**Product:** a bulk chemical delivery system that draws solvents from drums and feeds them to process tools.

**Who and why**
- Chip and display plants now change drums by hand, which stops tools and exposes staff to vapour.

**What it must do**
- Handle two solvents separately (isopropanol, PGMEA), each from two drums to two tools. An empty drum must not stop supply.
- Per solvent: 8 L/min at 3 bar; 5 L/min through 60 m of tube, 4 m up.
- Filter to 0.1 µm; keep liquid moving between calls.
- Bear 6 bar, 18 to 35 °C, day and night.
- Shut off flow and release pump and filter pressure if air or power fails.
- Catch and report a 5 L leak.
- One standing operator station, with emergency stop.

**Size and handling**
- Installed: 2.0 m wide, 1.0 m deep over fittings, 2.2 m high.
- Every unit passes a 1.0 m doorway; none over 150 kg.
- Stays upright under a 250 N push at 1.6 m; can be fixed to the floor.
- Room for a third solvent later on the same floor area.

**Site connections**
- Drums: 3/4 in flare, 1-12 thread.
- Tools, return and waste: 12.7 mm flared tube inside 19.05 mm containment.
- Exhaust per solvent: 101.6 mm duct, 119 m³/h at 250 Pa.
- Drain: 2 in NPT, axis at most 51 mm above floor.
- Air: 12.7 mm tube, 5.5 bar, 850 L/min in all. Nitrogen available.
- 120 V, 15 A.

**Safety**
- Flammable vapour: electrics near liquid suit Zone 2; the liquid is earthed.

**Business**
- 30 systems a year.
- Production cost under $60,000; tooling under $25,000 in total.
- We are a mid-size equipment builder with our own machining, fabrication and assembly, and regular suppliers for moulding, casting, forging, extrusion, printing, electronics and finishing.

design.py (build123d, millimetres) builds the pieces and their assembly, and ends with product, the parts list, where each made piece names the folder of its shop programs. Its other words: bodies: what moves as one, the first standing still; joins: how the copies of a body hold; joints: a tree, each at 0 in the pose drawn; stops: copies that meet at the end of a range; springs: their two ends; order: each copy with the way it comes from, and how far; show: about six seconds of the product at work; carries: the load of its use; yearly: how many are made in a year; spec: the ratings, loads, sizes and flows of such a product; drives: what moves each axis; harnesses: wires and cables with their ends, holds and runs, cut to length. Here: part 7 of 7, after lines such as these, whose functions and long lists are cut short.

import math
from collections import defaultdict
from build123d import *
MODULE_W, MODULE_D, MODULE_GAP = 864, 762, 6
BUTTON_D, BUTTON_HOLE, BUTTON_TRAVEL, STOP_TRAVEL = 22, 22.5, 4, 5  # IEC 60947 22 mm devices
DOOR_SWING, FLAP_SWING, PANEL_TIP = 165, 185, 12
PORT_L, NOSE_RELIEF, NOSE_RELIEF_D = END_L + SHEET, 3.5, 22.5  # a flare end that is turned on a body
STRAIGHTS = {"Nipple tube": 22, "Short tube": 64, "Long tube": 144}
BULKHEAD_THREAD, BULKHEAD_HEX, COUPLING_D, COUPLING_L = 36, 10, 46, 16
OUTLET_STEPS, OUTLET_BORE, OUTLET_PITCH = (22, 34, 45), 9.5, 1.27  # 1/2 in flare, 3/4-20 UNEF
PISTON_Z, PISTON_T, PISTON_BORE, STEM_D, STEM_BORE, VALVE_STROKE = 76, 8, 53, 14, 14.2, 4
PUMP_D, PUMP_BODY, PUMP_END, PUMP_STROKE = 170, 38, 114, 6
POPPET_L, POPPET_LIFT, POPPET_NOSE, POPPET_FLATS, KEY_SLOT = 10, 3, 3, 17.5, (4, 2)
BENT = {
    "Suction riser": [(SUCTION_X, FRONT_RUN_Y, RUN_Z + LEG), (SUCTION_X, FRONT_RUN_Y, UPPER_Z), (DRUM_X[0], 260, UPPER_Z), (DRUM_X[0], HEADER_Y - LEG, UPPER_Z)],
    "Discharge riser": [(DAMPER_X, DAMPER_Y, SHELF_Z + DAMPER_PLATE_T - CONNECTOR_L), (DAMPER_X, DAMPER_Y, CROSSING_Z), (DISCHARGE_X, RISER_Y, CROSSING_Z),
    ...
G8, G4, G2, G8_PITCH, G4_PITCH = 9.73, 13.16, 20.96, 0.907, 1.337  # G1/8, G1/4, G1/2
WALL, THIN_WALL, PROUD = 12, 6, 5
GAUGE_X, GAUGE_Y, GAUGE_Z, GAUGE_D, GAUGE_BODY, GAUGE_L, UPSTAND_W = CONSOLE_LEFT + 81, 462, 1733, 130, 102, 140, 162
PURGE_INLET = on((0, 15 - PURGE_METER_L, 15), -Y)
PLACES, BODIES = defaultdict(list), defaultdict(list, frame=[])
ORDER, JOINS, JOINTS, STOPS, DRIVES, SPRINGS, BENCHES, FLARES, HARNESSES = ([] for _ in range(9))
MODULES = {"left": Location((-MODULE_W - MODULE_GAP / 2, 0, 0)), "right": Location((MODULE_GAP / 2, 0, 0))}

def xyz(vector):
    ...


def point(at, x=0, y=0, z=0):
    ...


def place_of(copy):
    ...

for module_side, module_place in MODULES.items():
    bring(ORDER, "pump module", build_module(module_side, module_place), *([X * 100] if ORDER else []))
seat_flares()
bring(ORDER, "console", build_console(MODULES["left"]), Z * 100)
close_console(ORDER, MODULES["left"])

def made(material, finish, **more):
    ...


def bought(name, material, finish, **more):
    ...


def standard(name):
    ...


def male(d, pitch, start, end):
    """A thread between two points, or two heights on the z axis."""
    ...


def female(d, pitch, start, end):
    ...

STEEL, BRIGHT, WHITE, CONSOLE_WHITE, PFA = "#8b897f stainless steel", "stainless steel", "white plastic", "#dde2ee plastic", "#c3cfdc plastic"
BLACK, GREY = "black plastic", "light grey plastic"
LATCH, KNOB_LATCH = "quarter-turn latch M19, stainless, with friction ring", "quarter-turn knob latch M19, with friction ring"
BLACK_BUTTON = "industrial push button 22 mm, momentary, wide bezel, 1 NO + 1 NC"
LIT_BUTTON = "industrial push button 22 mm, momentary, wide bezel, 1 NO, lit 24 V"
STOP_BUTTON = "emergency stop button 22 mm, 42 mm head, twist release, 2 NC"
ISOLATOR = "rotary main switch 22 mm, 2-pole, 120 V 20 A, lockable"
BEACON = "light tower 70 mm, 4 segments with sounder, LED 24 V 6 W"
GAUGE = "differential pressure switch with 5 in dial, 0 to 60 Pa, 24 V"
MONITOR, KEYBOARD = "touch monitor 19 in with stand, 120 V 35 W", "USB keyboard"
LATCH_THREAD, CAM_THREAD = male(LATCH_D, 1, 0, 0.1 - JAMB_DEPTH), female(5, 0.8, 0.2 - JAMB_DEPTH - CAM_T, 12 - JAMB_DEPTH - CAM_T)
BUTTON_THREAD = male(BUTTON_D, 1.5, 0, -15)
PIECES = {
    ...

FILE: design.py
    "Hinge screw": standard("ISO4762 M3x16"),
    "Knob housing": bought(KNOB_LATCH, "PA6-GF30", BLACK, threads=[LATCH_THREAD]),
    "Knob spindle": bought(KNOB_LATCH, "PA6-GF30", BLACK, threads=[CAM_THREAD]),
    "Black button body": bought(BLACK_BUTTON, "PA6", BLACK, grams=14, threads=[BUTTON_THREAD]),
    "Black button cap": bought(BLACK_BUTTON, "PA6", "dark grey plastic", grams=4),
    "Black button contacts": bought(BLACK_BUTTON, "PA6", GREY, grams=28),
    "Lit button body": bought(LIT_BUTTON, "PA6", BLACK, grams=14, threads=[BUTTON_THREAD]),
    "Lit button cap": bought(LIT_BUTTON, "PC", "#5fe0e6 plastic", grams=4),
    "Lit button contacts": bought(LIT_BUTTON, "PA6", GREY, grams=28),
    "Stop guard": bought("guard collar 98 mm for a 22 mm emergency stop button", "PA6", "#f0a818 plastic"),
    "Stop button body": bought(STOP_BUTTON, "PA6", BLACK, grams=18, threads=[BUTTON_THREAD]),
    "Stop button cap": bought(STOP_BUTTON, "PA6", "#d8262c plastic", grams=20),
    "Stop button contacts": bought(STOP_BUTTON, "PA6", GREY, grams=28),
    "Isolator front": bought(ISOLATOR, "PA6-GF30 V0", "#f0c818 plastic", grams=25, threads=[male(BUTTON_D, 1.5, 0, -21)]),
    "Isolator handle": bought(ISOLATOR, "PA6-GF30 V0", "#d8262c plastic", grams=15),
    "Isolator contacts": bought(ISOLATOR, "PA6-GF30 V0", GREY, grams=80),
    "Purge meter": bought("nitrogen flow meter 1 to 10 L/min with needle, G1/4", "acrylic", "clear", grams=120, threads=[male(G4, G4_PITCH, 0, -WALL), female(G4, G4_PITCH, PURGE_INLET.position, point(PURGE_INLET, z=-10))]),
    "Tower base": bought(BEACON, "ABS", "#a9a9ad plastic", grams=260, threads=[male(BUTTON_D, 1.5, 0, -22)]),
    "Blue lens": bought(BEACON, "PC", "#3558e0 plastic", grams=70),
    "Green lens": bought(BEACON, "PC", "#18c070 plastic", grams=70),
    "Amber lens": bought(BEACON, "PC", "#f7a800 plastic", grams=70),
    "Red lens": bought(BEACON, "PC", "#e8203c plastic", grams=70),
    "Tower cap": bought(BEACON, "ABS", "#a9a9ad plastic", grams=20),
    "Gauge case": bought(GAUGE, "aluminium A380", "chrome", grams=1500, threads=[male(GAUGE_BODY, 2, 0, -30)]),
    "Gauge dial": bought(GAUGE, "ABS", WHITE, grams=30),
    "Gauge pointer": bought(GAUGE, "aluminium 5052-H32", "#d8262c paint"),
    "Gauge glass": bought(GAUGE, "acrylic", "clear", grams=30),
    "Gauge knob": bought(GAUGE, "ABS", BLACK, grams=2),
    "Gauge lamp": bought(GAUGE, "ABS", BLACK, grams=4),
    "Gauge screw": bought(GAUGE, "stainless steel 304", "blackened steel"),
    "Gauge ring": bought("panel clamp ring M102 x 2 for a dial switch", "aluminium A380", "aluminium", threads=[female(GAUGE_BODY, 2, 0, 10)]),
    "Monitor stand": bought(MONITOR, "ABS", BLACK, grams=2200),
    "Monitor case": bought(MONITOR, "ABS", BLACK, grams=4200),
    "Monitor screen": bought(MONITOR, "glass", "#a9c8ee plastic", grams=560),
    "Keyboard": bought(KEYBOARD, "ABS", BLACK, grams=650),
    "Keyboard bar": bought(KEYBOARD, "ABS", "chrome", grams=12),
    "Computer": bought("small form factor computer, 120 V 150 W", "steel DC01", "black paint", grams=5200),
    "Fan": bought("fan 80 x 25 with USB lead, 5 V 1 W, 45 m3/h", "PBT-GF30", BLACK, grams=75),
    "Fan screw": standard("ISO4762 M4x35"),
    "Backplate": made("aluminium 5052-H32", "aluminium"),
    "Relay board": made("FR4", "green"),
    "Long rail": bought("top-hat rail 35 x 7.5, 420 long", "galvanised steel DX51D", "zinc steel"),
    "Short rail": bought("top-hat rail 35 x 7.5, 120 long", "galvanised steel DX51D", "zinc steel"),
    "Wire duct": bought("slotted wire duct 40 x 60, 420 long", "PVC", GREY),
    "Duct cover": bought("snap-on cover for a 40 mm wire duct, 420 long", "PVC", GREY),
    "Main breaker": bought("circuit breaker 2-pole C15, 120 V 15 A", "PA6-GF30 V0", GREY, grams=240),
    "Branch breaker": bought("circuit breaker 1-pole C4, 120 V 4 A", "PA6-GF30 V0", GREY, grams=120),
    "Contactor": bought("contactor 3-pole 12 A with 1 NO + 1 NC, coil 24 V DC 4 W", "PA6-GF30 V0", GREY, grams=480),
    "Power supply": bought("rail power supply 120 V to 24 V 5 A 120 W", "aluminium 5052-H32", "aluminium", grams=600),
    "Circuit protector": bought("electronic circuit protector 24 V, four channels of 2 A", "PA6-GF30 V0", GREY, grams=130),
    "Safety relay": bought("safety relay 24 V, two channels, 2 NO, 2 W", "PA6-GF30 V0", "#f0c818 plastic", grams=190),
    "Controller": bought("PLC 24 V, 14 inputs and 10 outputs, Ethernet, 12 W", "PC-ABS V0", "dark grey plastic", grams=420),
    "Signal module": bought("PLC signal module 24 V, 10 inputs and 12 outputs 0.5 A on a D-sub 25, supplies limited to 2 A, 4 W", "PC-ABS V0", "dark grey plastic", grams=220),
}


ROUTES = {"first tool": ("drum 1", "supply", "tool 1"), "second tool": ("drum 2", "supply", "tool 2"), "circulate": ("drum 1", "supply", "return"), "clear": ("drum 2", "waste"), "shut": ()}
VALVES = sorted({valve for route in ROUTES.values() for valve in route})


def pumping(route, stroke):
    """Both modules open a route: the pumps go to one end of their stroke, and the liquid lifts two check poppets in each."""
    move = {}
    for side in MODULES:
        move[f"{side} pump"] = stroke * PUMP_STROKE
        move.update({f"{side} {valve} valve": VALVE_STROKE * (valve in ROUTES[route]) for valve in VALVES})
        for n, filling in ((1, 1), (2, -1)):
            move[f"{side} suction check {n}"] = POPPET_LIFT * (stroke == filling)
            move[f"{side} discharge check {n}"] = POPPET_LIFT * (stroke == -filling)
    return move


OPENINGS = {**{f"{side} door": 100 for side in MODULES}, **{f"{side} panel": PANEL_TIP for side in MODULES}, "console door": 100}
LATCHES = [latch for opening in JOINTS for latch in opening.get("after", ())]

product = {
    "name": "Modular bulk chemical delivery system",
    "yearly": 30,
    "pieces": {name: piece if "bought" in piece else {"folder": name.lower().replace(" ", "_"), **piece} for name, piece in PIECES.items()},
    "bodies": dict(BODIES),
    "joins": JOINS,
    "joints": JOINTS,
    "stops": STOPS,
    "drives": DRIVES,
    "springs": SPRINGS,
    "harnesses": HARNESSES,
    "order": ORDER,
    "show": [
        {"move": {"on button": BUTTON_TRAVEL}, "seconds": 0.3},
        {"move": {"on button": 0, **pumping("circulate", 0)}, "light": True, "seconds": 0.3},
        *({"move": pumping(route, (-1) ** k), "seconds": 0.4} for k, route in enumerate(("circulate", "first tool", "first tool", "second tool", "second tool", "clear"))),
        {"move": pumping("shut", 0), "seconds": 0.3},
        {"move": dict.fromkeys(LATCHES, 90), "seconds": 0.4},
        {"move": OPENINGS, "seconds": 1.3},
        {"move": dict.fromkeys(OPENINGS, 0), "seconds": 1.1},
        {"move": dict.fromkeys(LATCHES, 0), "seconds": 0.4},
    ],
    "carries": [{"on": ["Deck-1"], "newtons": 1200}, {"on": ["Desk-1"], "newtons": 200}],  # a stacked module; the operator's arms
    "spec": {
        "size": [2 * MODULE_W + MODULE_GAP, None, 1950],
        "grams": 302000,
        "volts": 120,
        "watts": 250,
        "bar": 6.9,
        "range_c": [15, 40],
        "meets": ["isopropanol", "PGMEA"],
        "wetted": [f"{name}-1" for name in ("Pump body", "Bellows", "Check case", "Check poppet", "Valve body", "Supply valve body", "Waste valve body", "Valve diaphragm", "Hand valve body",
                                            "Hand valve plug", "Earthing tee", "Earthing union", "Damper body", "Damper bellows", "Damper backstop", "Filter head", "Filter bowl", "Drum bulkhead", "Outlet bulkhead",
                                            *STRAIGHTS, *BENT)],
        "flows": [{"of": "isopropanol", "bar": 5.5, "in": xyz(point(place_of("Drum bulkhead-1"), z=BULKHEAD_HEX + PORT_L - 5)),
                   "out": xyz(point(place_of("Outlet bulkhead-1"), z=OUTLET_STEPS[2] - 5)),
                   "open": {**{f"left {valve} valve": VALVE_STROKE for valve in ROUTES["first tool"]}, **{f"left {kind} check 1": POPPET_LIFT for kind in ("suction", "discharge")}},
                   "shut": {"left tool 1 valve": 0}, "bore": OUTLET_BORE}],
        "mates": [mate for n in (1, 2) for mate in ([f"Drain nipple-{n}", "2 NPT"], [f"Exhaust collar-{n}", "tube 101.6"], [f"Outlet bulkhead-{4 * n}", "3/4-20"],
                                                    [f"Drum bulkhead-{2 * n}", "1-12"], [f"Containment sleeve-{4 * n}", "1-12"])],
    },
}
